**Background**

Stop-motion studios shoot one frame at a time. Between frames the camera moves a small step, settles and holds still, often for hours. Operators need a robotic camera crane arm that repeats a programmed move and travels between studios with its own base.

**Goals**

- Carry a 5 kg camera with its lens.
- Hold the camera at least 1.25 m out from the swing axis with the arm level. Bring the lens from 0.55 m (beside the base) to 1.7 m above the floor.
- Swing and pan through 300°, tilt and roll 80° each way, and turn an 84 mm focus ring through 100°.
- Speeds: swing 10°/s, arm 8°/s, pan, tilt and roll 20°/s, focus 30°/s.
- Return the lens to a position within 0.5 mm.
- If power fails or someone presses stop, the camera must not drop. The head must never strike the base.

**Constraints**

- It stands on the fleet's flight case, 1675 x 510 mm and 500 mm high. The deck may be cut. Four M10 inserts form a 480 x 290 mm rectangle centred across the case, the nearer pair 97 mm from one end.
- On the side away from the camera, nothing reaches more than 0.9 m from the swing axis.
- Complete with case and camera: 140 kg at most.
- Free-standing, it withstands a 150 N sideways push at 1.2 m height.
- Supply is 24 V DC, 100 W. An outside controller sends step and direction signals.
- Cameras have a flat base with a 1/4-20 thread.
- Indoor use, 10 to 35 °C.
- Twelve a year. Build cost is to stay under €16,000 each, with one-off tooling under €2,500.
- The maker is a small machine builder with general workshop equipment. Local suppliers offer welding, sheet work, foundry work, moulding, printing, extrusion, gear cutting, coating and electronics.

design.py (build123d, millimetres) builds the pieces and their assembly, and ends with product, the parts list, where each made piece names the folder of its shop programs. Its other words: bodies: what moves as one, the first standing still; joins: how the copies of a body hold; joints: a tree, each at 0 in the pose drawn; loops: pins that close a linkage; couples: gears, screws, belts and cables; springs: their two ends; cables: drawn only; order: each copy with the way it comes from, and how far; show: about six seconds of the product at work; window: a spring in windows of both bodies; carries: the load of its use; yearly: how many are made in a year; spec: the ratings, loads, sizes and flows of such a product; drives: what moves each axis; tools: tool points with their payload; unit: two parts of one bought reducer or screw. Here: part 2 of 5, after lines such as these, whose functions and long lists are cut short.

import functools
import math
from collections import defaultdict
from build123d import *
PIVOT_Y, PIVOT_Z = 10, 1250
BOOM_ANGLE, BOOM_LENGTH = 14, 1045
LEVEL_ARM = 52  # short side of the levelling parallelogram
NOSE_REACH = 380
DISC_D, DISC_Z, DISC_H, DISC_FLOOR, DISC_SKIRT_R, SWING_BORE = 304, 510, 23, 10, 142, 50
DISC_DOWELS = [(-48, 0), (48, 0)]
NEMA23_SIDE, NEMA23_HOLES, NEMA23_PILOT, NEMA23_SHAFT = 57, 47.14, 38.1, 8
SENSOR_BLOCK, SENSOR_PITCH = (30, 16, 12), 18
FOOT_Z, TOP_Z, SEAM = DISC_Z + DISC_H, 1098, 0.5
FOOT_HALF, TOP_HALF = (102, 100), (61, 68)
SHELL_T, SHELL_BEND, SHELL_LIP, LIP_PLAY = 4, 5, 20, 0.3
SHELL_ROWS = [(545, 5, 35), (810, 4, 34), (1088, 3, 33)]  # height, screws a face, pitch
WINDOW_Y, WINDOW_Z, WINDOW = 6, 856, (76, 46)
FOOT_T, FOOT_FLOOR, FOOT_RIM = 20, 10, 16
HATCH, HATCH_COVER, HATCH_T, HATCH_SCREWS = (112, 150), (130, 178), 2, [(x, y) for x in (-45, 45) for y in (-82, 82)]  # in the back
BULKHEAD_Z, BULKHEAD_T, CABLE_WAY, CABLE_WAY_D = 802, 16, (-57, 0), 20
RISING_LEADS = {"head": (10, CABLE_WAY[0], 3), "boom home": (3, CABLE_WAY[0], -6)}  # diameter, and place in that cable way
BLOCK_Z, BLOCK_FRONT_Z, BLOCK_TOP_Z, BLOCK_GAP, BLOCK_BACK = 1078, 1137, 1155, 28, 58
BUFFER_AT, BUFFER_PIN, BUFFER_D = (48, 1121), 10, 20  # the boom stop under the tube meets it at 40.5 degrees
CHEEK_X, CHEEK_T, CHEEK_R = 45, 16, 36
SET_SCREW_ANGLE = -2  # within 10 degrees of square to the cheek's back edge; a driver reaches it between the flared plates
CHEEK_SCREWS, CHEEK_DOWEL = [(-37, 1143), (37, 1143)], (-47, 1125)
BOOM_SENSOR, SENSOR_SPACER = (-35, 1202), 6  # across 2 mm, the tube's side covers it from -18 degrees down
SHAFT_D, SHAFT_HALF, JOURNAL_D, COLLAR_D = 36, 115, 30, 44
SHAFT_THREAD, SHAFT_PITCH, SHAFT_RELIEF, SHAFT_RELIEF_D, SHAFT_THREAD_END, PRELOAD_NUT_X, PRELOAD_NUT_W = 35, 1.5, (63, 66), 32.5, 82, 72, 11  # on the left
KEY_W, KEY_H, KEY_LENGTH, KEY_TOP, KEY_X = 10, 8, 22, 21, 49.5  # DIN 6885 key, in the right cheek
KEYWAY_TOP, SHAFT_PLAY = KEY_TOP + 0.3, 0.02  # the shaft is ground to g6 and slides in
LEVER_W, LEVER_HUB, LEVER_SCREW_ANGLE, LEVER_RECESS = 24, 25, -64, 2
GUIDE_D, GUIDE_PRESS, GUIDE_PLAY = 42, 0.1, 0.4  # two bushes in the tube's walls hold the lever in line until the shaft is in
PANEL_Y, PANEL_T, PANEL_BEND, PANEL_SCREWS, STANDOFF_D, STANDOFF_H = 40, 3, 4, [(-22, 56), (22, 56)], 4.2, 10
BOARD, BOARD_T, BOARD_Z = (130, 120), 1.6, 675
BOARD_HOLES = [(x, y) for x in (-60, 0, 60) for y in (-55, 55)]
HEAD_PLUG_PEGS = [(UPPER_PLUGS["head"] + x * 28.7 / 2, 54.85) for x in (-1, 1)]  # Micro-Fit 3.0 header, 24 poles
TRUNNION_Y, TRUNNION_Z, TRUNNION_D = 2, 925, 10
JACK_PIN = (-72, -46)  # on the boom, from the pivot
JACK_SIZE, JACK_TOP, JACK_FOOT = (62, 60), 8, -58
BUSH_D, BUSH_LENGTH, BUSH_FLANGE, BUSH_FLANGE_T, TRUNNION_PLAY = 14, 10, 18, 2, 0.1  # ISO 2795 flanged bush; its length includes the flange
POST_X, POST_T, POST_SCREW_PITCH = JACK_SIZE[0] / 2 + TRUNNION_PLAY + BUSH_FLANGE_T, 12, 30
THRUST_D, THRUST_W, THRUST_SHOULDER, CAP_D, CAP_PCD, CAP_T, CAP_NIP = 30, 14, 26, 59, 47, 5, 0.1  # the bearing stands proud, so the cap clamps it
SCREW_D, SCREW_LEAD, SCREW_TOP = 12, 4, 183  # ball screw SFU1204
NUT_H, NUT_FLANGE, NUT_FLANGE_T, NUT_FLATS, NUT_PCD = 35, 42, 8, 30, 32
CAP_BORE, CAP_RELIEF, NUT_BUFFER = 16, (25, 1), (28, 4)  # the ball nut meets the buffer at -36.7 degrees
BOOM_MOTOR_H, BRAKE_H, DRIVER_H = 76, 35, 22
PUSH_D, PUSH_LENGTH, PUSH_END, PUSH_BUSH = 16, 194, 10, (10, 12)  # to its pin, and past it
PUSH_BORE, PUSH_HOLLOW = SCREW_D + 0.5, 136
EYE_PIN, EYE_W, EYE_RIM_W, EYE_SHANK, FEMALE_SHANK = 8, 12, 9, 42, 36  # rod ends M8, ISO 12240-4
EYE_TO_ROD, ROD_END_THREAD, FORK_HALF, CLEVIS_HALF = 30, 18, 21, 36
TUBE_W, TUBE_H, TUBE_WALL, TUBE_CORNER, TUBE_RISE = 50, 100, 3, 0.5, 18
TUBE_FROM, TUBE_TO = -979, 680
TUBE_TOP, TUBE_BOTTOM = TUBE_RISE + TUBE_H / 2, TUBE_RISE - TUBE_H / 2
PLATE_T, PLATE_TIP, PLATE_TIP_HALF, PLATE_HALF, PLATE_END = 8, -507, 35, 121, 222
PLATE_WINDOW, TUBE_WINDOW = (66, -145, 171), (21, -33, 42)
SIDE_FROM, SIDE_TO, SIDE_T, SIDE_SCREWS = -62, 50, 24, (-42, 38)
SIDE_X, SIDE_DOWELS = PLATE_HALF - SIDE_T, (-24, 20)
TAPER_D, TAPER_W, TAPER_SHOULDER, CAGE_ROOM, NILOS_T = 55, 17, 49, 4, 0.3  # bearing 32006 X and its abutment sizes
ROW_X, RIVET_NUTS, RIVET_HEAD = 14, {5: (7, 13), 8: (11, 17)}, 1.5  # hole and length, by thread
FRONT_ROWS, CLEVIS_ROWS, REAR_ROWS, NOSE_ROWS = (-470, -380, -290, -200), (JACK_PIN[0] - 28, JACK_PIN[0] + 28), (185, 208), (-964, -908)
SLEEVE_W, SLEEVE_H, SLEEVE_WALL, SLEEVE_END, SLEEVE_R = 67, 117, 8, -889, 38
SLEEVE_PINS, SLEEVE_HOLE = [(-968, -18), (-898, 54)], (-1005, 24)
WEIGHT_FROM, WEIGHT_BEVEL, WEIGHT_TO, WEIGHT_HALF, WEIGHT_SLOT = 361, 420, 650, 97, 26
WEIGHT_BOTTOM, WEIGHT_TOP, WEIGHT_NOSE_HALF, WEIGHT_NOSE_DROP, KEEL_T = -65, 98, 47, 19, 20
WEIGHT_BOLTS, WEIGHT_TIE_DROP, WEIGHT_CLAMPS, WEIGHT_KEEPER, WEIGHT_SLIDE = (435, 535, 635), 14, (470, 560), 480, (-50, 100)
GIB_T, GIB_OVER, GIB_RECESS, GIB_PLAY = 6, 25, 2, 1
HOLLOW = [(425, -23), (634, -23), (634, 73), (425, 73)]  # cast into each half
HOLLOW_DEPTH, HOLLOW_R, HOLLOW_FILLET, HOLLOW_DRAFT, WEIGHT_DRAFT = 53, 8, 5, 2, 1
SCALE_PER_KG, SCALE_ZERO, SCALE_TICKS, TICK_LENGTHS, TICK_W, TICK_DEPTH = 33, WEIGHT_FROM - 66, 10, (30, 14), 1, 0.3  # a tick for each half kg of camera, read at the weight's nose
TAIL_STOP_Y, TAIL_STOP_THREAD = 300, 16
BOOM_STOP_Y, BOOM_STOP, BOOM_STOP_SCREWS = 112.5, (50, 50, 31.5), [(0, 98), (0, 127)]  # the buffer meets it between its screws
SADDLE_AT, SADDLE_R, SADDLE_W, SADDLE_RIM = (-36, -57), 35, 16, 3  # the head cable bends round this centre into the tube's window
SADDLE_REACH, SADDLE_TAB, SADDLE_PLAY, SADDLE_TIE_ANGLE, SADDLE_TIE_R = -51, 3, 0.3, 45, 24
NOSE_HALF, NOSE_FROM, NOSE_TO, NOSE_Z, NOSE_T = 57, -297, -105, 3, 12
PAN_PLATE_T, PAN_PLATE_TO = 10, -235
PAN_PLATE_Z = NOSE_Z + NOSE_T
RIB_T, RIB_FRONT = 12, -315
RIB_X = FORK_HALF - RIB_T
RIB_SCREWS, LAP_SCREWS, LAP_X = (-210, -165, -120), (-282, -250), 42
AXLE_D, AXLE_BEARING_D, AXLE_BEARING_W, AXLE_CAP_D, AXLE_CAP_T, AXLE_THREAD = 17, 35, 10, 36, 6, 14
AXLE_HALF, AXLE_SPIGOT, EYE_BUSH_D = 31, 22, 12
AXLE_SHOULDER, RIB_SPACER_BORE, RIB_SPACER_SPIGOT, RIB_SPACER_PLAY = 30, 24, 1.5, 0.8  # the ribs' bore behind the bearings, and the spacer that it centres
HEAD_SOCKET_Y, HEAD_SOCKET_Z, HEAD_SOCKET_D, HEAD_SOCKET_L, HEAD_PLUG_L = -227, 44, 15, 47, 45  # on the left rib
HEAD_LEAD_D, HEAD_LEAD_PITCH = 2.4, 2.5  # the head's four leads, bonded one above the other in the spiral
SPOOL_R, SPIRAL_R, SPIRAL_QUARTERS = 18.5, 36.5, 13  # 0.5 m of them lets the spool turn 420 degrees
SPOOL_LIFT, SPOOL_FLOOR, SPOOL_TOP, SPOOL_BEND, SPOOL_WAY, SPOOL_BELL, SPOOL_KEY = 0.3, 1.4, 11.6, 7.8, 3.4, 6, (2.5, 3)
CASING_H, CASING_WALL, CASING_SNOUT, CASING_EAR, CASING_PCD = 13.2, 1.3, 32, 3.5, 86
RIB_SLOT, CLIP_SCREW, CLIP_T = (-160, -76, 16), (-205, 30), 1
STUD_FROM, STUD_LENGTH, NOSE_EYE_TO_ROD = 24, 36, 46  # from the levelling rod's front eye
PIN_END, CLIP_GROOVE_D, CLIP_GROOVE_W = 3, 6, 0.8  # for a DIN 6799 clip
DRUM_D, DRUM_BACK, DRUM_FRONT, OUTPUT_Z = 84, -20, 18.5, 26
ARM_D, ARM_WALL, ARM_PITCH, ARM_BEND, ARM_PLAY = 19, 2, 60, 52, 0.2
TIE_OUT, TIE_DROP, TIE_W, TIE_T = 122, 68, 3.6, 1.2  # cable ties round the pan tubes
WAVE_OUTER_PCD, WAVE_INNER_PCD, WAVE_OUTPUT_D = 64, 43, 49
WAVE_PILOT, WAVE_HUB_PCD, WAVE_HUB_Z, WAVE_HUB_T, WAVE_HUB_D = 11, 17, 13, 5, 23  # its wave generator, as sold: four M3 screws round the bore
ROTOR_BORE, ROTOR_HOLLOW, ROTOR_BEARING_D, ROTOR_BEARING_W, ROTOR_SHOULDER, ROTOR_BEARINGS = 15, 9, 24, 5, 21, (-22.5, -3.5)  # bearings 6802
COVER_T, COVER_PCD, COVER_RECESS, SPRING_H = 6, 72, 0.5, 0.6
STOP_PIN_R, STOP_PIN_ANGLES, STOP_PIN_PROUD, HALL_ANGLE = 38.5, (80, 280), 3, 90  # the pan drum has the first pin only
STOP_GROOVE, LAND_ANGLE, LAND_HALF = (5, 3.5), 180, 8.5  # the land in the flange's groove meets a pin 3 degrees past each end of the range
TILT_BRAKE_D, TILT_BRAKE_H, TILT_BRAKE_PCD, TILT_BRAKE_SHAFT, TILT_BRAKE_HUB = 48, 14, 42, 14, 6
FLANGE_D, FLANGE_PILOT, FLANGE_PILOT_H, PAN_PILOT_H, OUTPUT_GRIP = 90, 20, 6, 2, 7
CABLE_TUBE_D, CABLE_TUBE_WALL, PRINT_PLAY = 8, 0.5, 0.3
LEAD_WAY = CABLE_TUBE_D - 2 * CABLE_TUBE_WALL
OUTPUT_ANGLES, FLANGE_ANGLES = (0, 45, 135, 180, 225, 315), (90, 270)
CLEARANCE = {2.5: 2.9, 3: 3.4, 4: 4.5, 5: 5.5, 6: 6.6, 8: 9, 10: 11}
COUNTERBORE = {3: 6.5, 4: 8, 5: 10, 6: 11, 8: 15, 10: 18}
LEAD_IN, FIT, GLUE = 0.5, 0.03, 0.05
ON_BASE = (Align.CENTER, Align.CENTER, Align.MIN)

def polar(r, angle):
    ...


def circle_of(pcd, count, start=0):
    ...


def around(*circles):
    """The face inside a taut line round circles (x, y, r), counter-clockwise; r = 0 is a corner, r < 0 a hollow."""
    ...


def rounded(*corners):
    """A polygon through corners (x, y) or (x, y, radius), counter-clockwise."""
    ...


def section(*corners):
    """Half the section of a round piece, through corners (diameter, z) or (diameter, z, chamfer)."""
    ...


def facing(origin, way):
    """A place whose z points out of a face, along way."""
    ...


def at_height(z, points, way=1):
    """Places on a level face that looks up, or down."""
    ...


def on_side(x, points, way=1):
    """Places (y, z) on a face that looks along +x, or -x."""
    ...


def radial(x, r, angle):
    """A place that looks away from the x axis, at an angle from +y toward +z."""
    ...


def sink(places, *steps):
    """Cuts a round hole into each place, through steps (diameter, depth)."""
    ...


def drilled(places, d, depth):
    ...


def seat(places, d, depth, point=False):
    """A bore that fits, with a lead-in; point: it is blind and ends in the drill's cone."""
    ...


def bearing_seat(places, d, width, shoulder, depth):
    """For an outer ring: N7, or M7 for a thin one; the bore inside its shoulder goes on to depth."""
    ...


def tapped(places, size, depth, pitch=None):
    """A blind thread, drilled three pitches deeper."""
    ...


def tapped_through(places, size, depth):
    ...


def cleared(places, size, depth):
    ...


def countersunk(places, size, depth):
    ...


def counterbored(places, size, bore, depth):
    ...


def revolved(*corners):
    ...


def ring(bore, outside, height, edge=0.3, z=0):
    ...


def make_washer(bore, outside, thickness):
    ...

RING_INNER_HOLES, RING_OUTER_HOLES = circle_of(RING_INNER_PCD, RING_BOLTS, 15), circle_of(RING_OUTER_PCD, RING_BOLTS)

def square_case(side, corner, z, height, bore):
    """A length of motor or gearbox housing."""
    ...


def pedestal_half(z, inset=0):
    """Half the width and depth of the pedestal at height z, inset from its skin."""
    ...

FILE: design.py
def shell_screws(row, inset=0, faces=((1, 0), (0, -1), (-1, 0), (0, 1))):
    """The places of one row of screws, square to the sloping faces; z from the pedestal's foot."""
    z, count, pitch = SHELL_ROWS[row]
    places = []
    for a, b in faces:
        k = abs(b)
        way = Vector(a, b, (FOOT_HALF[k] - TOP_HALF[k]) / (TOP_Z - FOOT_Z)).normalized()
        for along in [(n - (count - 1) / 2) * pitch for n in range(count)]:
            places.append(facing(Vector(a * pedestal_half(z)[0] + b * along, b * pedestal_half(z)[1] + a * along, z - FOOT_Z) - way * inset, way))
    return places


def tapered(low, high, inset, deeper=0):
    """The pedestal's solid between two heights, inset from its skin, and deeper toward +y."""
    with BuildPart() as taper:
        for k, plane, mode in ((0, Plane.XZ, Mode.ADD), (1, Plane.YZ, Mode.INTERSECT)):
            with BuildSketch(plane):
                Polygon(*[(way * pedestal_half(z, inset)[k] + deeper * (k * way > 0), z - FOOT_Z) for way, z in ((-1, low), (1, low), (1, high), (-1, high))], align=None)
            extrude(amount=150, both=True, mode=mode)
    return taper.solid()


def sloping(solid):
    return [edge for edge in solid.edges() if abs(edge.tangent_at(0).Z) > 0.9]


def make_front_shell():
    """Half the pedestal: a side with its window, the front, and a lip round the back corner."""
    with BuildPart() as shell:
        for inset, radius, past, mode in ((0, SHELL_BEND + SHELL_T, 10, Mode.ADD), (SHELL_T, SHELL_BEND, 20, Mode.SUBTRACT)):
            taper = tapered(FOOT_Z - past, TOP_Z + past, inset, LIP_PLAY)
            add(taper.fillet(radius, sloping(taper)), mode=mode)
        with Locations((0, 0, SEAM)):
            Box(300, 300, TOP_Z - FOOT_Z - SEAM, align=ON_BASE, mode=Mode.INTERSECT)
        for way in (1, -1):
            seam = [(-way * (pedestal_half(z)[0] - SHELL_LIP) + SEAM / 2, z - FOOT_Z) for z in (FOOT_Z, TOP_Z + 1)]
            extrude(Plane.XZ * rounded((-150, 0), *seam, (-150, seam[1][1])), amount=way * 150, mode=Mode.SUBTRACT)
        side = shell_screws(0)[0].z_axis.direction
        with BuildSketch(Plane((pedestal_half(WINDOW_Z)[0], WINDOW_Y, WINDOW_Z - FOOT_Z), (0, 1, 0), side)):
            RectangleRounded(*WINDOW, 3)
        extrude(amount=SHELL_T + 1, both=True, mode=Mode.SUBTRACT)
        countersunk([place for row in range(3) for place in shell_screws(row, faces=((1, 0), (0, -1)))], 4, SHELL_T + 1)
    return shell.part


HATCH_FACE = Plane((0, -pedestal_half(BOARD_Z)[1], BOARD_Z - FOOT_Z), (1, 0, 0), shell_screws(0, faces=((0, -1),))[0].z_axis.direction)


def make_rear_shell():
    """The same half, turned round in the product, with a hatch to the driver board"""
    with BuildPart() as shell:
        add(make_front_shell())
        with BuildSketch(HATCH_FACE):
            RectangleRounded(*HATCH, 8)
        extrude(amount=SHELL_T + 1, both=True, mode=Mode.SUBTRACT)
        tapped_through([HATCH_FACE.location * Pos(at) for at in HATCH_SCREWS], 4, SHELL_T + 1)
    return shell.part


def make_hatch_cover():
    """Air enters by its slots and leaves between the cheeks."""
    with BuildPart() as cover:
        with BuildSketch():
            RectangleRounded(*HATCH_COVER, 6)
            with GridLocations(50, 10, 2, 12):
                SlotOverall(40, 4, mode=Mode.SUBTRACT)
        extrude(amount=HATCH_T)
        cleared(at_height(HATCH_T, HATCH_SCREWS), 4, HATCH_T)
    return cover.part


def filling(low, high):
    """What fits inside the shells between two heights, clear of their bends."""
    taper = tapered(low, high, SHELL_T + 0.02)
    return taper.chamfer(6, None, sloping(taper))


def make_foot_plate():
    with BuildPart() as plate:
        add(filling(FOOT_Z, FOOT_Z + FOOT_T))
        with BuildSketch(Plane.XY.offset(FOOT_FLOOR)):
            RectangleRounded(*(2 * round(h - FOOT_RIM) for h in pedestal_half(FOOT_Z, SHELL_T)), 20)
        extrude(amount=FOOT_T, mode=Mode.SUBTRACT)
        seat(at_height(FOOT_FLOOR, [(0, 0)]), SWING_BORE, FOOT_FLOOR)
        seat(at_height(FOOT_FLOOR, DISC_DOWELS), 6 + FIT, FOOT_FLOOR)
        cleared(at_height(FOOT_FLOOR, RING_INNER_HOLES), 6, FOOT_FLOOR)
        tapped_through(at_height(FOOT_FLOOR, [(-x, -y) for x, y in PANEL_SCREWS]), 5, FOOT_FLOOR)
        tapped(shell_screws(0, SHELL_T), 4, 9.5)
    return plate.part


POST_SCREWS = [(x * (POST_X + POST_T / 2), TRUNNION_Y + y * POST_SCREW_PITCH / 2) for x in (-1, 1) for y in (-1, 1)]


def make_bulkhead():
    low = BULKHEAD_Z - FOOT_Z
    with BuildPart() as plate:
        add(filling(BULKHEAD_Z, BULKHEAD_Z + BULKHEAD_T))
        with BuildSketch(Plane.XY.offset(low)):
            with Locations((0, 20)):  # the jack's motor swings in here
                RectangleRounded(62, 88, 6.5)
            with Locations(CABLE_WAY):
                Circle(CABLE_WAY_D / 2)
        extrude(amount=BULKHEAD_T, mode=Mode.SUBTRACT)
        cleared(at_height(low + BULKHEAD_T, POST_SCREWS), 6, BULKHEAD_T)
        tapped(shell_screws(1, SHELL_T), 4, 9.5)
    return plate.part


def make_head_block():
    shoulder, front = TOP_Z + SEAM - FOOT_Z, 1 - TOP_HALF[1] + SHELL_T - 0.5
    with BuildPart() as block:
        add(filling(BLOCK_Z, TOP_Z + SEAM))
        with BuildSketch(Plane.XY.offset(shoulder)):
            add(rounded((-CHEEK_X, front), (CHEEK_X, front), (CHEEK_X, BLOCK_BACK), (BLOCK_GAP, BLOCK_BACK), (BLOCK_GAP, front + 3.5, 8.5), (-BLOCK_GAP, front + 3.5, 8.5),
                        (-BLOCK_GAP, BLOCK_BACK), (-CHEEK_X, BLOCK_BACK)))
        extrude(amount=BLOCK_TOP_Z - TOP_Z - SEAM)
        with Locations((0, front, BLOCK_FRONT_Z - FOOT_Z)):
            Box(2 * BLOCK_GAP, 40, 40, align=ON_BASE, mode=Mode.SUBTRACT)
        with BuildSketch(Plane.XY.offset(shoulder)), Locations((0, -4)):
            RectangleRounded(2 * BLOCK_GAP - 2, 100, 8.5)
        extrude(amount=-40, mode=Mode.SUBTRACT)
        for way in (1, -1):
            tapped_through(on_side(way * CHEEK_X, [(y, z - FOOT_Z) for y, z in CHEEK_SCREWS], way), 8, CHEEK_X - BLOCK_GAP)
            seat(on_side(way * CHEEK_X, [(CHEEK_DOWEL[0], CHEEK_DOWEL[1] - FOOT_Z)], way), 8, 11.5, point=True)
            seat(on_side(way * CHEEK_X, [(BUFFER_AT[0], BUFFER_AT[1] - FOOT_Z)], way), BUFFER_PIN, CHEEK_X - BLOCK_GAP)
        tapped_through([p for p in shell_screws(2, SHELL_T) if p.position.Y < -50 and abs(p.position.X) < 1], 4, 12)
        tapped([p for p in shell_screws(2, SHELL_T) if p.position.Y > -50 or abs(p.position.X) > 1], 4, 9.5)
    return block.part


def from_pivot(points):
    return [(y - PIVOT_Y, z - PIVOT_Z) for y, z in points]


BOOM_SENSOR_SCREWS = from_pivot([(BOOM_SENSOR[0], BOOM_SENSOR[1] + s * SENSOR_PITCH / 2) for s in (-1, 1)])


def make_cheek(way):
    """Round the boom pivot, its inner face on x = 0; way = 1 on the right, -1 on the left."""
    corners = from_pivot([(-66, TOP_Z + SEAM), (66, TOP_Z + SEAM), (-42, 1198)])
    with BuildPart() as cheek:
        with BuildSketch(Plane.YZ):
            add(around((*corners[0], 0), (*corners[1], 0), (0, 0, CHEEK_R), (*corners[2], 20)))
        extrude(amount=way * CHEEK_T)
        outside = way * CHEEK_T
        seat(on_side(outside, [(0, 0)], way), SHAFT_D, CHEEK_T)
        countersunk(on_side(outside, from_pivot(CHEEK_SCREWS), way), 8, CHEEK_T)
        seat(on_side(0, from_pivot([CHEEK_DOWEL]), -way), 8 + FIT, CHEEK_T)
        tapped_through([radial(outside / 2, CHEEK_R + 6, SET_SCREW_ANGLE)], 8, CHEEK_R - 4)  # its set screw locks the shaft
        if way > 0:
            Box(3 * CHEEK_T, KEY_W, KEYWAY_TOP, align=ON_BASE, mode=Mode.SUBTRACT)
        else:
            tapped(on_side(0, BOOM_SENSOR_SCREWS), 3, 9.5)
    return cheek.part


def make_right_cheek():
    return make_cheek(1)


def make_left_cheek():
    return make_cheek(-1)


COLLAR_FROM, COLLAR_TO = CHEEK_X + CHEEK_T, SIDE_X - NILOS_T


def shaft_blank():
    """+z is its left end. The collar stops on the right cheek and carries the right cone; the nut on the thread pushes the left cone out."""
    body, journal, relief = SHAFT_D - SHAFT_PLAY, JOURNAL_D - SHAFT_PLAY, SHAFT_RELIEF_D
    return revolved((0, -SHAFT_HALF), (journal, -SHAFT_HALF, 1), (journal, -COLLAR_TO), (COLLAR_D, -COLLAR_TO, LEAD_IN), (COLLAR_D, -COLLAR_FROM, LEAD_IN), (body, -COLLAR_FROM),
                    (body, SHAFT_RELIEF[0], 0.4), (relief, SHAFT_RELIEF[0]), (relief, SHAFT_RELIEF[1]), (SHAFT_THREAD, SHAFT_RELIEF[1]), (SHAFT_THREAD, SHAFT_THREAD_END, 1),
                    (journal, SHAFT_THREAD_END), (journal, SHAFT_HALF, 1), (0, SHAFT_HALF))


def make_pivot_shaft():
    with BuildPart() as shaft:
        add(shaft_blank())
        with BuildSketch(Plane.YZ.offset(KEY_TOP - KEY_H)), Locations((0, -KEY_X)):
            SlotOverall(KEY_LENGTH, KEY_W, rotation=90)
        extrude(amount=KEY_H, mode=Mode.SUBTRACT)
        drilled([Rot(0, 0, 90 - LEVER_SCREW_ANGLE) * on_side(SHAFT_D / 2, [(0, 0)])[0]], 8.1, SHAFT_D)  # for the lever's cross bolt
    return shaft.part


def make_pivot_spacer():
    return ring(JOURNAL_D + 0.2, COLLAR_D, COLLAR_TO - PRELOAD_NUT_X - PRELOAD_NUT_W, LEAD_IN)


def make_anchor_lever():
    with BuildPart() as lever:
        with BuildSketch(Plane.YZ):
            add(around((0, 0, LEVER_HUB), (0, LEVEL_ARM, 10)))
        extrude(amount=LEVER_W / 2, both=True)
        with Locations((0, 0, 32)):
            Box(EYE_W + 0.1, 60, 40, align=ON_BASE, mode=Mode.SUBTRACT)
        for way in (1, -1):
            drilled(on_side(way * LEVER_W / 2, [(0, 0)], way), GUIDE_D, LEVER_RECESS)
        seat(on_side(LEVER_W / 2 - LEVER_RECESS, [(0, 0)]), SHAFT_D, LEVER_W)
        seat(on_side(LEVER_W / 2, [(0, LEVEL_ARM)]), EYE_PIN, LEVER_W)
        countersunk([radial(0, LEVER_HUB, LEVER_SCREW_ANGLE)], 8, LEVER_HUB)
        tapped_through([radial(0, 0, LEVER_SCREW_ANGLE)], 8, LEVEL_ARM)
    return lever.part


def make_lever_guide():
    """Its flange lies on the tube's side, z = 0; its nose reaches into the lever's recess."""
    bore, tight, nose, end = SHAFT_D + 0.6, GUIDE_D + GUIDE_PRESS, GUIDE_D - GUIDE_PLAY, (LEVER_W - TUBE_W) / 2 - LEVER_RECESS + 0.5
    return revolved((bore, end, 0.3), (nose, end, LEAD_IN), (nose, -TUBE_WALL - 2), (tight, -TUBE_WALL - 1), (tight, 0), (GUIDE_D + 6, 0), (GUIDE_D + 6, 1.5, 0.3), (bore, 1.5, 1))


PANEL_TOP = BOARD_Z + BOARD[1] / 2 + 6 - FOOT_Z - FOOT_FLOOR
PANEL_HALF, PANEL_FOOT_HALF, PANEL_FOOT = BOARD[0] / 2 + 5, 32, 24
PANEL_HOLES = [(x, BOARD_Z + y - FOOT_Z - FOOT_FLOOR) for x, y in BOARD_HOLES]
PANEL_OUTLINE = [(PANEL_FOOT_HALF, 20, 5), (PANEL_HALF, 60, 5), (PANEL_HALF, PANEL_TOP, 5)]


def make_board_panel():
    bend = PANEL_BEND + PANEL_T
    with BuildPart() as panel:
        with BuildSketch(Plane.YZ):
            add(rounded((0, 0, bend), (PANEL_FOOT, 0), (PANEL_FOOT, PANEL_T), (PANEL_T, PANEL_T, PANEL_BEND), (PANEL_T, 12), (0, 12)))
        extrude(amount=PANEL_FOOT_HALF, both=True)
        with BuildSketch(Plane.XZ):
            add(rounded((-PANEL_FOOT_HALF, 12), (PANEL_FOOT_HALF, 12), *PANEL_OUTLINE, *((-x, z, r) for x, z, r in PANEL_OUTLINE[::-1])))
            with Locations(PANEL_HOLES):
                Circle(STANDOFF_D / 2, mode=Mode.SUBTRACT)
        extrude(amount=-PANEL_T)
        cleared(at_height(PANEL_T, [(x, y - PANEL_Y) for x, y in PANEL_SCREWS]), 5, PANEL_T)
    return panel.part


def circuit_board(size, holes, pegs=()):
    with BuildPart() as board:
        with BuildSketch():
            Rectangle(*size)
        extrude(amount=BOARD_T)
        drilled(at_height(BOARD_T, holes), 3.2, BOARD_T)
        if pegs:
            drilled(at_height(BOARD_T, pegs), 3, BOARD_T)
    return board.part


def make_driver_board():
    return circuit_board(BOARD, BOARD_HOLES, HEAD_PLUG_PEGS)


# ================================================================ Screw jack: z along the screw, from the trunnions

MOTOR_SCREWS = [(x * NEMA23_HOLES / 2, y * NEMA23_HOLES / 2) for x in (-1, 1) for y in (-1, 1)]
MOTOR_RELIEFS = [(x * 1.05, y * 1.05) for x, y in MOTOR_SCREWS]
NUT_SCREWS = [polar(NUT_PCD / 2, angle) for angle in (30, 150, 210, 330)]
CAP_SCREWS = [polar(CAP_PCD / 2, angle) for angle in (60, 120, 240, 300)]  # beside the flats of the ball nut
COUPLING_Z, COUPLING_H = -48, 30


def make_trunnion_post():
    foot = BULKHEAD_Z + BULKHEAD_T - TRUNNION_Z
    with BuildPart() as post:
        with BuildSketch(Plane.YZ):
            add(around((-25, foot, 0), (25, foot, 0), (0, 0, 16)))
        extrude(amount=POST_T)
        seat(on_side(0, [(0, 0)], -1), BUSH_D, BUSH_LENGTH - BUSH_FLANGE_T + 0.5)  # its floor keeps the trunnion in
        drilled(on_side(POST_T, [(0, 0)]), 6, POST_T)
        tapped(at_height(foot, [(POST_T / 2, y * POST_SCREW_PITCH / 2) for y in (-1, 1)], -1), 6, 16)
    return post.part


def make_trunnion_bush():
    bore, end = TRUNNION_D + 0.04, BUSH_LENGTH - BUSH_FLANGE_T
    return revolved((bore, -BUSH_FLANGE_T, 0.3), (BUSH_FLANGE, -BUSH_FLANGE_T), (BUSH_FLANGE, 0), (BUSH_D, 0), (BUSH_D, end, LEAD_IN), (bore, end))


def make_jack_housing():
    top = JACK_TOP - CAP_NIP
    with BuildPart() as housing:
        with BuildSketch(Plane.XY.offset(JACK_FOOT)):
            RectangleRounded(*JACK_SIZE, 4)
        extrude(amount=top - JACK_FOOT)
        seat(at_height(top, [(0, 0)]), THRUST_D, THRUST_W - CAP_NIP)
        drilled(at_height(top, [(0, 0)]), THRUST_SHOULDER, 20)
        sink(at_height(JACK_FOOT, [(0, 0)], -1), (NEMA23_PILOT + 2 * LEAD_IN, 0), (NEMA23_PILOT, LEAD_IN), (NEMA23_PILOT, 3), (32, 3), (32, 47))
        drilled([facing((0, -JACK_SIZE[1] / 2, COUPLING_Z + COUPLING_H / 2), (0, -1, 0))], 24, JACK_SIZE[1] / 2)  # reaches the coupling's screws
        tapped(at_height(top, CAP_SCREWS), 4, 9)
        tapped(at_height(JACK_FOOT, MOTOR_SCREWS, -1), 5, 9)
        for way in (1, -1):
            seat(on_side(way * JACK_SIZE[0] / 2, [(0, 0)], way), TRUNNION_D, 11.5, point=True)
    return housing.part


def make_jack_cap():
    with BuildPart() as cap:
        revolve(section((CAP_BORE, CAP_RELIEF[1]), CAP_RELIEF, (CAP_RELIEF[0], 0), (CAP_D, 0, LEAD_IN), (CAP_D, CAP_T, LEAD_IN), (CAP_BORE, CAP_T, LEAD_IN)), Axis.Z)
        countersunk(at_height(CAP_T, CAP_SCREWS), 4, CAP_T)
    return cap.part


def make_ball_screw():
    return revolved((0, -30), (8, -30, LEAD_IN), (8, -15), (10, -15, LEAD_IN), (10, JACK_TOP), (15, JACK_TOP), (15, 14), (SCREW_D, 14), (SCREW_D, SCREW_TOP, 1), (0, SCREW_TOP))


def make_ball_nut():
    with BuildPart() as nut:
        revolve(section((SCREW_D + 0.1, -NUT_H), (22, -NUT_H, LEAD_IN), (22, -NUT_FLANGE_T), (NUT_FLANGE, -NUT_FLANGE_T), (NUT_FLANGE, 0), (SCREW_D + 0.1, 0)), Axis.Z)
        Box(2 * NUT_FLANGE, NUT_FLATS, 3 * NUT_H, mode=Mode.INTERSECT)
        cleared(at_height(0, NUT_SCREWS), 4, NUT_FLANGE_T)
    return nut.part


def push_rod_blank():
    with BuildPart() as rod:
        revolve(section((0, 0), (NUT_FLANGE, 0, LEAD_IN), (NUT_FLANGE, NUT_FLANGE_T, LEAD_IN), (PUSH_D + 3, NUT_FLANGE_T), (PUSH_D, NUT_FLANGE_T + 1.5), (PUSH_D, PUSH_LENGTH + PUSH_END, 2),
                        (0, PUSH_LENGTH + PUSH_END)), Axis.Z)
        seat(at_height(0, [(0, 0)], -1), PUSH_BORE, PUSH_HOLLOW, point=True)
    return rod.part


def make_push_rod():
    """Its own end is the eye; the pin in it keeps the ball nut from turning."""
    with BuildPart() as rod:
        add(push_rod_blank())
        Box(2 * NUT_FLANGE, NUT_FLATS, 3 * PUSH_LENGTH, mode=Mode.INTERSECT)
        drilled(on_side(PUSH_D / 2, [(0, PUSH_LENGTH)]), PUSH_BUSH[0], PUSH_D)
        tapped_through(at_height(0, NUT_SCREWS, -1), 4, NUT_FLANGE_T)
    return rod.part


def make_boom_motor():
    """Its flange on z = 0, its body below."""
    with BuildPart() as motor:
        add(square_case(NEMA23_SIDE, 2, -BOOM_MOTOR_H, BOOM_MOTOR_H, NEMA23_SHAFT + 0.2))
        add(make_washer(NEMA23_SHAFT + 0.2, NEMA23_PILOT - FIT, 1.6))
        with Locations([(x, y, -5 - BOOM_MOTOR_H) for x, y in MOTOR_RELIEFS]):
            Box(12, 12, BOOM_MOTOR_H, align=ON_BASE, mode=Mode.SUBTRACT)
        with Locations((0, 0, -BOOM_MOTOR_H / 2)):
            Cylinder(18, BOOM_MOTOR_H - 24, mode=Mode.SUBTRACT)
        drilled(at_height(0, MOTOR_SCREWS), 5.1, 5)
    return motor.part


def make_boom_brake():
    return revolved((0, -BRAKE_H), (44, -BRAKE_H, 1.5), (44, 0), (NEMA23_SHAFT + 0.2, 0), (NEMA23_SHAFT + 0.2, -22), (0, -22))


def make_boom_driver():
    """The motor's own encoder and driver, behind its brake."""
    with BuildPart() as driver:
        with BuildSketch():
            Rectangle(NEMA23_SIDE, NEMA23_SIDE)
            with Locations(MOTOR_RELIEFS):
                Rectangle(12, 12, mode=Mode.SUBTRACT)
        extrude(amount=-DRIVER_H)
    return driver.part


def make_boom_rotor():
    low = 12.2 - BOOM_MOTOR_H
    return revolved((0, -BOOM_MOTOR_H - 20), (NEMA23_SHAFT, -BOOM_MOTOR_H - 20), (NEMA23_SHAFT, low), (35.6, low), (35.6, -12.2), (NEMA23_SHAFT, -12.2), (NEMA23_SHAFT, 22, LEAD_IN), (0, 22))


def make_clevis():
    """Round the jack's pin; its base lies on the tube's underside."""
    base = TUBE_BOTTOM - JACK_PIN[1]
    with BuildPart() as clevis:
        with BuildSketch(Plane.YZ):
            add(around((CLEVIS_HALF, base, 0), (-CLEVIS_HALF, base, 0), (-CLEVIS_HALF, base - PLATE_T, 0), (-19, base - PLATE_T - 6.5, -6.5), (0, 0, 11), (19, base - PLATE_T - 6.5, -6.5),
                       (CLEVIS_HALF, base - PLATE_T, 0)))
        extrude(amount=FORK_HALF, both=True)
        with BuildSketch():
            RectangleRounded(PUSH_D + 1, 40, 4.5)
        extrude(amount=base, both=True, mode=Mode.SUBTRACT)
        seat(on_side(FORK_HALF, [(0, 0)]), EYE_PIN, 2 * FORK_HALF)
        countersunk(at_height(base - PLATE_T, [(x, y - JACK_PIN[0]) for x, y in pairs(CLEVIS_ROWS)], -1), 5, PLATE_T)
        tapped_through(at_height(base - PLATE_T, [(0, CLEVIS_ROWS[1] - JACK_PIN[0])], -1), 4, PLATE_T)  # for the cable saddle
    return clevis.part


# ================================================================ Boom

def pairs(rows, x=ROW_X):
    return [(s * x, y) for y in rows for s in (-1, 1)]


UPPER_SCREWS, LOWER_SCREWS = pairs(FRONT_ROWS + CLEVIS_ROWS + REAR_ROWS), pairs(FRONT_ROWS + REAR_ROWS)

SIDE_PLATE_SCREWS, SIDE_PLATE_DOWELS = pairs(SIDE_SCREWS, SIDE_X + SIDE_T / 2), pairs(SIDE_DOWELS, SIDE_X + SIDE_T / 2)
RIVET_PLACES = {5: at_height(TUBE_TOP, UPPER_SCREWS + pairs(NOSE_ROWS)) + at_height(TUBE_BOTTOM, UPPER_SCREWS + BOOM_STOP_SCREWS, -1), 8: at_height(TUBE_BOTTOM, [(0, TAIL_STOP_Y)], -1)}
TICKS = [(SCALE_ZERO + k * SCALE_PER_KG / 2, TICK_LENGTHS[k % 2]) for k in range(1, SCALE_TICKS + 1)]


def make_boom_tube():
    half, front, back = TUBE_WINDOW
    with BuildPart() as tube:
        with BuildSketch(Plane.XZ.offset(-TUBE_TO)), Locations((0, TUBE_RISE)):
            RectangleRounded(TUBE_W, TUBE_H, TUBE_CORNER)
            Rectangle(TUBE_W - 2 * TUBE_WALL, TUBE_H - 2 * TUBE_WALL, mode=Mode.SUBTRACT)
        extrude(amount=TUBE_TO - TUBE_FROM)
        drilled(on_side(TUBE_W / 2, [(0, 0)]), GUIDE_D, TUBE_W)
        drilled(on_side(TUBE_W / 2, SLEEVE_PINS), 5, TUBE_W)
        with BuildSketch(Plane.XY.offset(TUBE_BOTTOM)):
            with Locations((0, (front + back) / 2)):  # for the head cable, and the lever's cross bolt
                RectangleRounded(2 * half, back - front, 6.5)
            with Locations((0, WEIGHT_KEEPER + sum(WEIGHT_SLIDE) / 2)):  # the weight's keeper screw runs in it
                SlotCenterToCenter(WEIGHT_SLIDE[1] - WEIGHT_SLIDE[0], CLEARANCE[10], rotation=90)
        extrude(amount=TUBE_WALL, mode=Mode.SUBTRACT)
        with BuildSketch(Plane.XY.offset(TUBE_TOP)):
            for y, length in TICKS:
                with Locations((0, y)):
                    SlotCenterToCenter(length, TICK_W)
        extrude(amount=-TICK_DEPTH, mode=Mode.SUBTRACT)
        for size, (d, _) in RIVET_NUTS.items():
            sink(RIVET_PLACES[size], (d + 2 * RIVET_HEAD, 0), (d, RIVET_HEAD), (d, TUBE_WALL))
    return tube.part


HEAD_CABLE_D = RISING_LEADS["head"][0]
SADDLE_TIE = Pos(0, *SADDLE_AT) * Rot(SADDLE_TIE_ANGLE, 0, 0)  # y toward the cable, z along it
SADDLE_SCREW = at_height(TUBE_BOTTOM - PLATE_T - SADDLE_TAB, [(0, CLEVIS_ROWS[1])], -1)


def make_cable_saddle():
    """Hooked over the window's front edge and the clevis; the head cable is tied into its groove, and never meets the tube's edge."""
    (y, z), rim = SADDLE_AT, SADDLE_R - HEAD_CABLE_D / 2 + SADDLE_RIM
    floor, under, edge, clevis = TUBE_BOTTOM + TUBE_WALL + SADDLE_PLAY, TUBE_BOTTOM - PLATE_T, TUBE_WINDOW[1] + SADDLE_PLAY, JACK_PIN[0] + CLEVIS_HALF + SADDLE_PLAY
    with BuildPart() as saddle:
        with BuildSketch(Plane.YZ):
            with BuildLine():
                Polyline((y, z + rim), (SADDLE_REACH, z + rim), (SADDLE_REACH, floor), (edge, floor), (edge, TUBE_BOTTOM - SADDLE_PLAY), (clevis, TUBE_BOTTOM - SADDLE_PLAY), (clevis, under),
                         (SADDLE_REACH, under), (SADDLE_REACH, under - SADDLE_TAB), (y, under - SADDLE_TAB), (y + rim - 6, z), (y + rim, z))
                CenterArc(SADDLE_AT, rim, 0, 90)
            make_face()
        extrude(amount=SADDLE_W / 2, both=True)
        with BuildLine(Plane.YZ):
            FilletPolyline((SADDLE_REACH - 1, z + SADDLE_R), (y + SADDLE_R, z + SADDLE_R), (y + SADDLE_R, z - 1), radius=SADDLE_R)
        with BuildSketch(Plane.XY.offset(z - 1)), Locations((0, y + SADDLE_R)):
            Circle(HEAD_CABLE_D / 2 + SADDLE_PLAY)
        sweep(mode=Mode.SUBTRACT)
        with Locations(SADDLE_TIE * Pos(0, SADDLE_TIE_R)):
            Box(2 * SADDLE_W, TIE_T + 1, TIE_W + 1, align=(Align.CENTER, Align.MAX, Align.CENTER), mode=Mode.SUBTRACT)
        cleared(SADDLE_SCREW, 4, SADDLE_TAB)
    return saddle.part


def make_saddle_tie():
    """Through the saddle and over the cable, with its head at +x."""
    half, rim = SADDLE_W / 2, SADDLE_R - HEAD_CABLE_D / 2 + SADDLE_RIM
    loop = lambda t: around((-half, SADDLE_TIE_R, t), (half, SADDLE_TIE_R, t), (half, rim, t), (0, SADDLE_R, HEAD_CABLE_D / 2 + t), (-half, rim, t))
    with BuildPart() as tie:
        with BuildSketch():
            add(loop(TIE_T))
            with Locations((half + 2, (SADDLE_TIE_R + rim) / 2)):
                RectangleRounded(4, 5, 1)
            add(loop(0), mode=Mode.SUBTRACT)
        extrude(amount=TIE_W / 2, both=True)
    return tie.part


def flared_plate(screws, way):
    with BuildPart() as plate:
        with BuildSketch():
            with BuildLine():
                Line((0, PLATE_TIP), (PLATE_TIP_HALF - 5, PLATE_TIP))
                RadiusArc((PLATE_TIP_HALF - 5, PLATE_TIP), (PLATE_TIP_HALF, PLATE_TIP + 5), -5)
                TangentArc((PLATE_TIP_HALF, PLATE_TIP + 5), (PLATE_HALF, SIDE_FROM), tangent=(0, 1))
                Line((PLATE_HALF, SIDE_FROM), (PLATE_HALF, SIDE_TO))
                shoulder = TangentArc((PLATE_HALF, SIDE_TO), (52, 199), tangent=(0, 1))
                TangentArc((0, PLATE_END), shoulder @ 1, tangent=(1, 0))
                mirror(about=Plane.YZ)
            make_face()
            if way < 0:  # the pedestal's cheeks and the jack pass through
                half, front, back = PLATE_WINDOW
                with Locations((0, (front + back) / 2)):
                    RectangleRounded(2 * half, back - front, 12, mode=Mode.SUBTRACT)
        extrude(amount=way * PLATE_T)
        countersunk(at_height(way * PLATE_T, screws, way), 5, PLATE_T)
        countersunk(at_height(way * PLATE_T, SIDE_PLATE_SCREWS, way), 6, PLATE_T)
        if way > 0:
            seat(at_height(PLATE_T, SIDE_PLATE_DOWELS), 6 + FIT, PLATE_T)
    return plate.part


def make_upper_plate():
    return flared_plate(UPPER_SCREWS, 1)


def make_lower_plate():
    return flared_plate(LOWER_SCREWS, -1)


def make_side_cheek(way):
    """Its inner face on x = 0, with a blind seat for the tapered bearing; a puller grips behind the cup."""
    with BuildPart() as cheek:
        with BuildSketch(Plane.YZ):
            with BuildLine():
                Polyline((SIDE_FROM, TUBE_BOTTOM), (SIDE_TO, TUBE_BOTTOM), (SIDE_TO, TUBE_TOP), (SIDE_FROM, TUBE_TOP))
                ThreePointArc((SIDE_FROM, TUBE_TOP), (SIDE_FROM + 9, TUBE_RISE), (SIDE_FROM, TUBE_BOTTOM))
            make_face()
        extrude(amount=SIDE_T, dir=(way, 0, 0))
        chamfer(cheek.edges().filter_by(Axis.Y).group_by(Axis.X)[0 if way > 0 else -1], 0.3)
        bearing_seat(on_side(0, [(0, 0)], -way), TAPER_D, TAPER_W, TAPER_SHOULDER, TAPER_W + CAGE_ROOM)
        seat(at_height(TUBE_TOP, [(way * SIDE_T / 2, y) for y in SIDE_DOWELS]), 6, 12.5, point=True)
        for z, up in ((TUBE_TOP, 1), (TUBE_BOTTOM, -1)):
            tapped(at_height(z, [(way * SIDE_T / 2, y) for y in SIDE_SCREWS], up), 6, 14)
    return cheek.part


def make_right_side_cheek():
    return make_side_cheek(1)


def make_left_side_cheek():
    return make_side_cheek(-1)


SLEEVE_TOP = TUBE_TOP + SLEEVE_WALL
SLEEVE_BOTTOM = SLEEVE_TOP - SLEEVE_H


def make_nose_sleeve():
    """A length of heavy box section over the tube's end; its side walls go on as the nose's cheeks."""
    with BuildPart() as sleeve:
        with BuildSketch(Plane.YZ):
            add(around((SLEEVE_END, SLEEVE_BOTTOM, 0), (SLEEVE_END, SLEEVE_TOP, 0), (TUBE_FROM, SLEEVE_TOP, 0), (-BOOM_LENGTH, SLEEVE_BOTTOM + SLEEVE_R, SLEEVE_R)))
        extrude(amount=SLEEVE_W / 2, both=True)
        with Locations((0, SLEEVE_END, (SLEEVE_TOP + SLEEVE_BOTTOM) / 2)):
            Box(SLEEVE_W - 2 * SLEEVE_WALL, 500, SLEEVE_H - 2 * SLEEVE_WALL, mode=Mode.SUBTRACT)
        with BuildSketch(), Locations((0, TUBE_FROM - 75)):
            RectangleRounded(SLEEVE_W - 2 * SLEEVE_WALL, 150, 6.5)
        extrude(amount=SLEEVE_H, both=True, mode=Mode.SUBTRACT)
        seat(on_side(SLEEVE_W / 2, [(-BOOM_LENGTH, 0)]), AXLE_SPIGOT, SLEEVE_W)
        drilled(on_side(SLEEVE_W / 2, SLEEVE_PINS + [SLEEVE_HOLE]), 5, SLEEVE_W)
        countersunk(at_height(SLEEVE_TOP, pairs(NOSE_ROWS)), 5, SLEEVE_WALL)
    return sleeve.part


LEVEL_ROD, LEVEL_ROD_D = BOOM_LENGTH - EYE_TO_ROD - NOSE_EYE_TO_ROD, 12


def make_levelling_rod():
    """M8 at z = 0 and M8 x 1 at the nose: with the nut at the front eye slack, a turn trims its length by 0.25"""
    with BuildPart() as rod:
        Cylinder(LEVEL_ROD_D / 2, LEVEL_ROD, align=ON_BASE)
        tapped(at_height(0, [(0, 0)], -1), 8, ROD_END_THREAD)
        tapped(at_height(LEVEL_ROD, [(0, 0)]), 8, ROD_END_THREAD, pitch=1)
        drilled(on_side(LEVEL_ROD_D / 2, [(0, LEVEL_ROD - 28)]), 4.2, LEVEL_ROD_D)  # for a tommy bar
    return rod.part


BRIDGE_FROM = TUBE_TOP + GIB_T + GIB_PLAY
BRIDGE_Z, KEEL_Z = (BRIDGE_FROM + WEIGHT_TOP) / 2, TUBE_BOTTOM - KEEL_T / 2
BRIDGE_TIES, KEEL_TIES = [(y, WEIGHT_TOP - WEIGHT_TIE_DROP) for y in WEIGHT_BOLTS], [(y, KEEL_Z) for y in WEIGHT_BOLTS[::2]]
WEIGHT_TIES = BRIDGE_TIES + KEEL_TIES


def weight_casting(way, stock=0):
    """Half the counterweight, its inner face on x = 0; stock: left on that face. Its rim has draft"""
    thick, drop, parting = WEIGHT_HALF - WEIGHT_SLOT, WEIGHT_NOSE_DROP, Plane.YZ.offset(-stock)
    with BuildPart() as casting:
        with BuildSketch(parting):
            add(rounded((WEIGHT_FROM, WEIGHT_BOTTOM + drop), (WEIGHT_BEVEL, WEIGHT_BOTTOM), (WEIGHT_TO, WEIGHT_BOTTOM), (WEIGHT_TO, WEIGHT_TOP), (WEIGHT_BEVEL, WEIGHT_TOP), (WEIGHT_FROM, WEIGHT_TOP - drop)))
        extrude(amount=thick + stock, taper=WEIGHT_DRAFT)
        with BuildSketch():
            Polygon((WEIGHT_NOSE_HALF - WEIGHT_SLOT, WEIGHT_FROM), (thick, WEIGHT_FROM), (thick, WEIGHT_BEVEL), align=None)
        extrude(amount=WEIGHT_TOP, both=True, mode=Mode.SUBTRACT)
        with BuildSketch(parting):
            add(rounded(*((y, z, HOLLOW_R) for y, z in HOLLOW)))
        extrude(amount=HOLLOW_DEPTH + stock, taper=HOLLOW_DRAFT, mode=Mode.SUBTRACT)
        fillet(casting.edges().filter_by_position(Axis.X, HOLLOW_DEPTH - 0.1, HOLLOW_DEPTH + 0.1), HOLLOW_FILLET)
        if way < 0:
            mirror(about=Plane.YZ, mode=Mode.REPLACE)
    return casting.part


def make_weight(way):
    thick = WEIGHT_HALF - WEIGHT_SLOT
    with BuildPart() as weight:
        add(weight_casting(way))
        if way > 0:
            tapped(on_side(0, WEIGHT_TIES, -1), 10, 22)
        else:
            countersunk(on_side(-thick, WEIGHT_TIES, -1), 10, thick)
    return weight.part


def make_right_weight():
    return make_weight(1)


def make_left_weight():
    return make_weight(-1)


CLAMP_SCREWS = [(0, y) for y in WEIGHT_CLAMPS]


def make_weight_bridge():
    """Its two screws press the gib onto the tube, and so draw the keel up against it."""
    with BuildPart() as bridge:
        with Locations((0, (WEIGHT_BEVEL + WEIGHT_TO) / 2, BRIDGE_Z)):
            Box(2 * WEIGHT_SLOT, WEIGHT_TO - WEIGHT_BEVEL, WEIGHT_TOP - BRIDGE_FROM)
        tapped_through(at_height(WEIGHT_TOP, CLAMP_SCREWS), 10, WEIGHT_TOP - BRIDGE_FROM)
        cleared(on_side(WEIGHT_SLOT, BRIDGE_TIES), 10, 2 * WEIGHT_SLOT)
    return bridge.part


def make_weight_gib():
    """The screws' tips stay in its recesses while the weight is slid."""
    with BuildPart() as gib:
        with Locations((0, sum(WEIGHT_CLAMPS) / 2, 0)):
            Box(TUBE_W, WEIGHT_CLAMPS[1] - WEIGHT_CLAMPS[0] + 2 * GIB_OVER, GIB_T, align=ON_BASE)
        drilled(at_height(GIB_T, CLAMP_SCREWS), 10.5, GIB_RECESS)
    return gib.part


def make_weight_keel():
    with BuildPart() as keel:
        with Locations((0, (WEIGHT_BEVEL + WEIGHT_TO) / 2, KEEL_Z)):
            Box(2 * WEIGHT_SLOT, WEIGHT_TO - WEIGHT_BEVEL, KEEL_T)
        cleared(on_side(WEIGHT_SLOT, KEEL_TIES), 10, 2 * WEIGHT_SLOT)
        sink(at_height(TUBE_BOTTOM - KEEL_T, [(0, WEIGHT_KEEPER)], -1), (COUNTERBORE[10], KEEL_T / 2), (10, KEEL_T / 2), (10, KEEL_T))  # for the keeper screw
    return keel.part


def make_tail_cap():
    with BuildPart() as cap:
        Box(TUBE_W, TUBE_H, 4, align=ON_BASE)
        with BuildSketch():
            Rectangle(TUBE_W - 2 * TUBE_WALL, TUBE_H - 2 * TUBE_WALL)
            Rectangle(TUBE_W - 2 * TUBE_WALL - 4, TUBE_H - 2 * TUBE_WALL - 4, mode=Mode.SUBTRACT)
        extrude(amount=-14)
    return cap.part


def make_boom_stop():
    """Under the tube, in the lower plate's window; with the boom buffer it ends the way up."""
    low = TUBE_BOTTOM - BOOM_STOP[2]
    with BuildPart() as stop:
        with Locations((0, BOOM_STOP_Y, low)):
            Box(*BOOM_STOP, align=ON_BASE)
        countersunk(at_height(low, BOOM_STOP_SCREWS, -1), 5, BOOM_STOP[2])
    return stop.part


def make_tail_stop():
    """A tommy screw that keeps the weight off the plates."""
    with BuildPart() as screw:
        revolve(section((0, -TAIL_STOP_THREAD), (8, -TAIL_STOP_THREAD, 0.8), (8, 0), (12, 0), (12, 42, 1), (0, 42)), Axis.Z)
        with Locations((0, 0, 35)):
            Cylinder(3, 20, rotation=(0, 90, 0))
        with Locations([(x, 0, 35) for x in (-12, 12)]):
            Sphere(5)
    return screw.part


# ================================================================ Nose

OUTPUT_HOLES = [polar(WAVE_INNER_PCD / 2, angle) for angle in OUTPUT_ANGLES]
RIB_MIDDLE = RIB_X + RIB_T / 2
PAN_HOME = -90  # the lens looks ahead
CASING_SCREWS = circle_of(CASING_PCD, 3, 90)
PAN_FLANGE = PAN_HOME + STOP_PIN_ANGLES[0] + 180 - LAND_ANGLE  # the flange's land then lies opposite the stop pin


def make_rib(way):
    """Its inner face on x = 0."""
    lap = PAN_PLATE_Z + PAN_PLATE_T
    with BuildPart() as rib:
        with BuildSketch(Plane.YZ):
            add(around((RIB_FRONT, lap, 0), (PAN_PLATE_TO + 1, lap - 6.5, -6.5), (PAN_PLATE_TO + 13, PAN_PLATE_Z, 0), (-78, PAN_PLATE_Z - 10, -10), (0, 0, 30), (0, LEVEL_ARM - 1, 32), (-250, 33, 20), (RIB_FRONT, lap + 6, 0)))
        extrude(amount=way * RIB_T)
        bearing_seat(on_side(way * RIB_T, [(0, 0)], way), AXLE_BEARING_D, AXLE_BEARING_W, AXLE_SHOULDER, RIB_T)
        seat(on_side(0, [(0, LEVEL_ARM)], -way), EYE_BUSH_D, RIB_T)
        if way < 0:  # the head cable and its socket pass through
            with BuildSketch(Plane.YZ), Locations(((RIB_SLOT[0] + RIB_SLOT[1]) / 2, HEAD_SOCKET_Z)):
                SlotOverall(RIB_SLOT[1] - RIB_SLOT[0], RIB_SLOT[2])
            extrude(amount=-RIB_T, mode=Mode.SUBTRACT)
            tapped_through(on_side(-RIB_T, [CLIP_SCREW], -1), 4, RIB_T)
        tapped(at_height(PAN_PLATE_Z, [(way * RIB_T / 2, y) for y in RIB_SCREWS], -1), 5, 15)
        tapped(at_height(lap, [(way * RIB_T / 2, y) for y in LAP_SCREWS], -1), 5, 10)
    return rib.part


def make_right_rib():
    return make_rib(1)


def make_left_rib():
    return make_rib(-1)


def make_nose_plate():
    with BuildPart() as plate:
        with BuildSketch(), Locations((0, (NOSE_FROM + NOSE_TO) / 2)):
            RectangleRounded(2 * NOSE_HALF, NOSE_TO - NOSE_FROM, 2)
        extrude(amount=NOSE_T)
        countersunk(at_height(0, pairs(RIB_SCREWS + LAP_SCREWS, RIB_MIDDLE) + pairs(LAP_SCREWS, LAP_X), -1), 5, NOSE_T)
    return plate.part


def make_pan_plate():
    with BuildPart() as plate:
        with BuildSketch():
            add(around((0, -NOSE_REACH, NOSE_HALF), (NOSE_HALF - 2, PAN_PLATE_TO - 2, 2), (2 - NOSE_HALF, PAN_PLATE_TO - 2, 2)))
        extrude(amount=PAN_PLATE_T)
        seat(at_height(0, [(0, -NOSE_REACH)], -1), FLANGE_PILOT, PAN_PLATE_T)
        counterbored([Pos(0, -NOSE_REACH) * Rot(0, 0, PAN_FLANGE) * at for at in at_height(PAN_PLATE_T, OUTPUT_HOLES)], 3, PAN_PLATE_T - OUTPUT_GRIP, PAN_PLATE_T)
        cleared(at_height(PAN_PLATE_T, pairs(LAP_SCREWS, RIB_MIDDLE)), 5, PAN_PLATE_T)
        tapped_through(at_height(PAN_PLATE_T, pairs(LAP_SCREWS, LAP_X)), 5, PAN_PLATE_T)
        tapped(at_height(PAN_PLATE_T, [(x, y - NOSE_REACH) for x, y in CASING_SCREWS]), 3, 6)
    return plate.part


PAN_TUBE_FRONT = OUTPUT_Z + PAN_PILOT_H + 0.5 + SPOOL_KEY[1]
ON_SPOOL = SPOOL_R + SPOOL_WAY / 2  # the leads' inner end
SPOOL_NOSE = math.degrees(math.asin(SPOOL_BEND / (ON_SPOOL - SPOOL_BEND)))  # from the spool's channel round to where they lie on its hub


def make_lead_spool():
    """Keyed to the pan drum's cable tube, it winds the head's leads in and out like a clock spring, so they bend and never twist. z = 0 is the pan plate's top."""
    seat_z, bore, spigot, rim = PAN_TUBE_FRONT - OUTPUT_Z - PAN_PLATE_T, LEAD_WAY / 2, FLANGE_PILOT / 2 - PRINT_PLAY, SPIRAL_R - 2 * PRINT_PLAY
    (key_w, key_h), mouth = SPOOL_KEY, math.degrees(math.asin(SPOOL_WAY / 2 / SPOOL_R))
    with BuildPart() as spool:
        with BuildSketch(Plane.XZ):
            add(rounded((bore, seat_z - key_h), (spigot, seat_z - key_h, LEAD_IN), (spigot, SPOOL_LIFT), (rim, SPOOL_LIFT), (rim, SPOOL_FLOOR), (bore, SPOOL_FLOOR, SPOOL_BELL)))
        revolve(axis=Axis.Z)
        with BuildSketch(Plane.XY.offset(SPOOL_FLOOR)):  # the hub; its channel leads from the bore round a nose
            with BuildLine():
                hub = CenterArc((0, 0), SPOOL_R, mouth, 360 - mouth - SPOOL_NOSE)
                nose = JernArc(hub @ 1, hub % 1, SPOOL_BEND - SPOOL_WAY / 2, 90 + SPOOL_NOSE)
                Polyline(nose @ 1, (0, -SPOOL_WAY / 2), (0, SPOOL_WAY / 2), hub @ 0)
            make_face()
            Circle(bore + SPOOL_BELL + 0.2, mode=Mode.SUBTRACT)
        extrude(amount=SPOOL_TOP - SPOOL_FLOOR)
        with BuildSketch(Plane.XY.offset(seat_z)):
            Circle((CABLE_TUBE_D + PRINT_PLAY) / 2)
            Rectangle(key_w - PRINT_PLAY, FLANGE_PILOT, mode=Mode.SUBTRACT)
        extrude(amount=-key_h, mode=Mode.SUBTRACT)
        Box(SPIRAL_R, SPOOL_WAY, 4 * SPOOL_TOP, align=(Align.MAX, Align.CENTER, Align.CENTER), mode=Mode.SUBTRACT)  # by this slit it slips over the leads
    return spool.part


def make_spiral_casing():
    """The leads unwind against its wall; its snout, toward +y, grips their fixed end."""
    inlet = (HEAD_LEAD_D / 2 - SPIRAL_R, 0)
    with BuildPart() as casing:
        with BuildSketch():
            Circle(SPIRAL_R + CASING_WALL)
            with Locations(inlet):
                Rectangle(HEAD_LEAD_D + 2 * CASING_WALL, CASING_SNOUT, align=(Align.CENTER, Align.MIN))
        extrude(amount=CASING_H)
        with BuildSketch(), PolarLocations(CASING_PCD / 2 - 3, 3, 90):
            SlotCenterToCenter(6, 10)
        extrude(amount=CASING_EAR)
        with BuildSketch() as room:
            Circle(SPIRAL_R)
            with Locations(inlet):
                Rectangle(HEAD_LEAD_D, 2 * CASING_SNOUT, align=(Align.CENTER, Align.MIN))
            fillet(room.vertices().sort_by_distance((inlet[0], CASING_SNOUT / 2, 0))[0], CASING_WALL / 2)
        extrude(amount=CASING_H - CASING_WALL, mode=Mode.SUBTRACT)
        cleared(at_height(CASING_EAR, CASING_SCREWS), 3, CASING_EAR)
    return casing.part


def make_nose_axle():
    half, d = AXLE_HALF, AXLE_D - 0.01
    with BuildPart() as axle:
        revolve(section((0, -half), (d, -half, LEAD_IN), (d, half, LEAD_IN), (0, half)), Axis.Z)
        tapped(at_height(half, [(0, 0)]) + at_height(-half, [(0, 0)], -1), 6, AXLE_THREAD)
    return axle.part


def make_axle_cap():
    """Its spigot fills the sleeve's cheek, takes the axle's end, and bears on the bearing's inner ring."""
    spigot, end, floor = AXLE_SPIGOT - 0.01, FORK_HALF - SLEEVE_W / 2, AXLE_HALF + 0.5 - SLEEVE_W / 2
    with BuildPart() as cap:
        revolve(section((0, floor), (AXLE_D, floor), (AXLE_D, end, 0.3), (spigot, end, LEAD_IN), (spigot, 0), (AXLE_CAP_D, 0, 0.3), (AXLE_CAP_D, AXLE_CAP_T, 1), (0, AXLE_CAP_T)), Axis.Z)
        countersunk(at_height(AXLE_CAP_T, [(0, 0)]), 6, AXLE_CAP_T - floor)
    return cap.part


def make_axle_sleeve():
    """Faced to length, it sets the preload of the nose's bearings."""
    return ring(AXLE_D + 0.1, 22, 2 * (RIB_X + RIB_T - AXLE_BEARING_W))


def make_rib_spacer():
    """Round the axle's sleeve; it holds the ribs apart behind the bearings' outer rings, against their preload."""
    spigot, end = AXLE_SHOULDER - RIB_SPACER_PLAY, RIB_X + RIB_SPACER_SPIGOT
    return revolved((RIB_SPACER_BORE, -end, LEAD_IN), (spigot, -end, LEAD_IN), (spigot, -RIB_X), (AXLE_BEARING_D, -RIB_X, 0.3), (AXLE_BEARING_D, RIB_X, 0.3), (spigot, RIB_X),
                    (spigot, end, LEAD_IN), (RIB_SPACER_BORE, end, LEAD_IN))


def make_eye_bush():
    """Pressed into a rib from inside, z = 0; its collar keeps the rod end in the middle."""
    d, collar = EYE_BUSH_D + FIT, RIB_X - EYE_W / 2 - 0.05
    return revolved((EYE_PIN, -RIB_T, 0.3), (d, -RIB_T, 0.3), (d, 0), (d + 2, 0), (d + 2, collar, LEAD_IN), (EYE_PIN, collar, 0.3))


def make_head_socket():
    """The mating face on z = 0, its cable at -z."""
    with BuildPart() as socket:
        revolve(section((0, -HEAD_SOCKET_L), (12, -HEAD_SOCKET_L), (HEAD_SOCKET_D, 9 - HEAD_SOCKET_L), (HEAD_SOCKET_D, 0, LEAD_IN), (11, 0), (11, -9), (0, -9)), Axis.Z)
        with Locations((5.5, 0, -9)):  # its keyway
            Box(2, 2.1, 9, align=ON_BASE, mode=Mode.SUBTRACT)
    return socket.part


def make_head_plug():
    with BuildPart() as plug:
        revolve(section((0, -8.8), (11, -8.8, LEAD_IN), (11, 0), (HEAD_SOCKET_D, 0, LEAD_IN), (HEAD_SOCKET_D, HEAD_PLUG_L - 9), (10, HEAD_PLUG_L), (0, HEAD_PLUG_L)), Axis.Z)
        with Locations((5.4, 0, -8)):
            Box(2, 2, 8, align=ON_BASE)
    return plug.part


def make_eye_pin():
    """For the rod end at the nose, and the jack's push rod. Its head bears on z = 0; a DIN 6799 clip holds it. Hardened and tempered to about 50 HRC."""
    grip, d, head = 2 * FORK_HALF + 0.1, EYE_PIN - 0.02, 11.5
    return revolved((0, -grip - PIN_END), (d, -grip - PIN_END, LEAD_IN), (d, -grip - CLIP_GROOVE_W), (CLIP_GROOVE_D, -grip - CLIP_GROOVE_W), (CLIP_GROOVE_D, -grip), (d, -grip),
                    (d, 0), (head, 0), (head, 2.5, LEAD_IN), (0, 2.5))


# ================================================================ Head drums

WAVE_OUTER_HOLES, COVER_HOLES, HUB_HOLES = circle_of(WAVE_OUTER_PCD, 8, 22.5), circle_of(COVER_PCD, 4, 45), circle_of(WAVE_HUB_PCD, 4)
FLANGE_HOLES = [polar(WAVE_INNER_PCD / 2, angle) for angle in FLANGE_ANGLES]
ARM_BORE = ARM_D + ARM_PLAY
HALL_AT, MAGNET_AT, STOP_PINS = polar(STOP_PIN_R, HALL_ANGLE), polar(STOP_PIN_R, LAND_ANGLE), [polar(STOP_PIN_R, angle) for angle in STOP_PIN_ANGLES]
COVER_BACK, SPRING_Z, TILT_BRAKE_HOLES = DRUM_BACK - COVER_T, ROTOR_BEARINGS[0] - SPRING_H, circle_of(TILT_BRAKE_PCD, 3, 30)
ROTOR_K5, SHAFT_BACK, TILT_BRAKE_Z = ROTOR_BORE + 0.005, ROTOR_BEARINGS[0] - 0.5, COVER_BACK + COVER_RECESS
TILT_SHAFT_BACK, CABLE_TUBE_FRONT = TILT_BRAKE_Z - TILT_BRAKE_HUB, OUTPUT_Z + FLANGE_PILOT_H
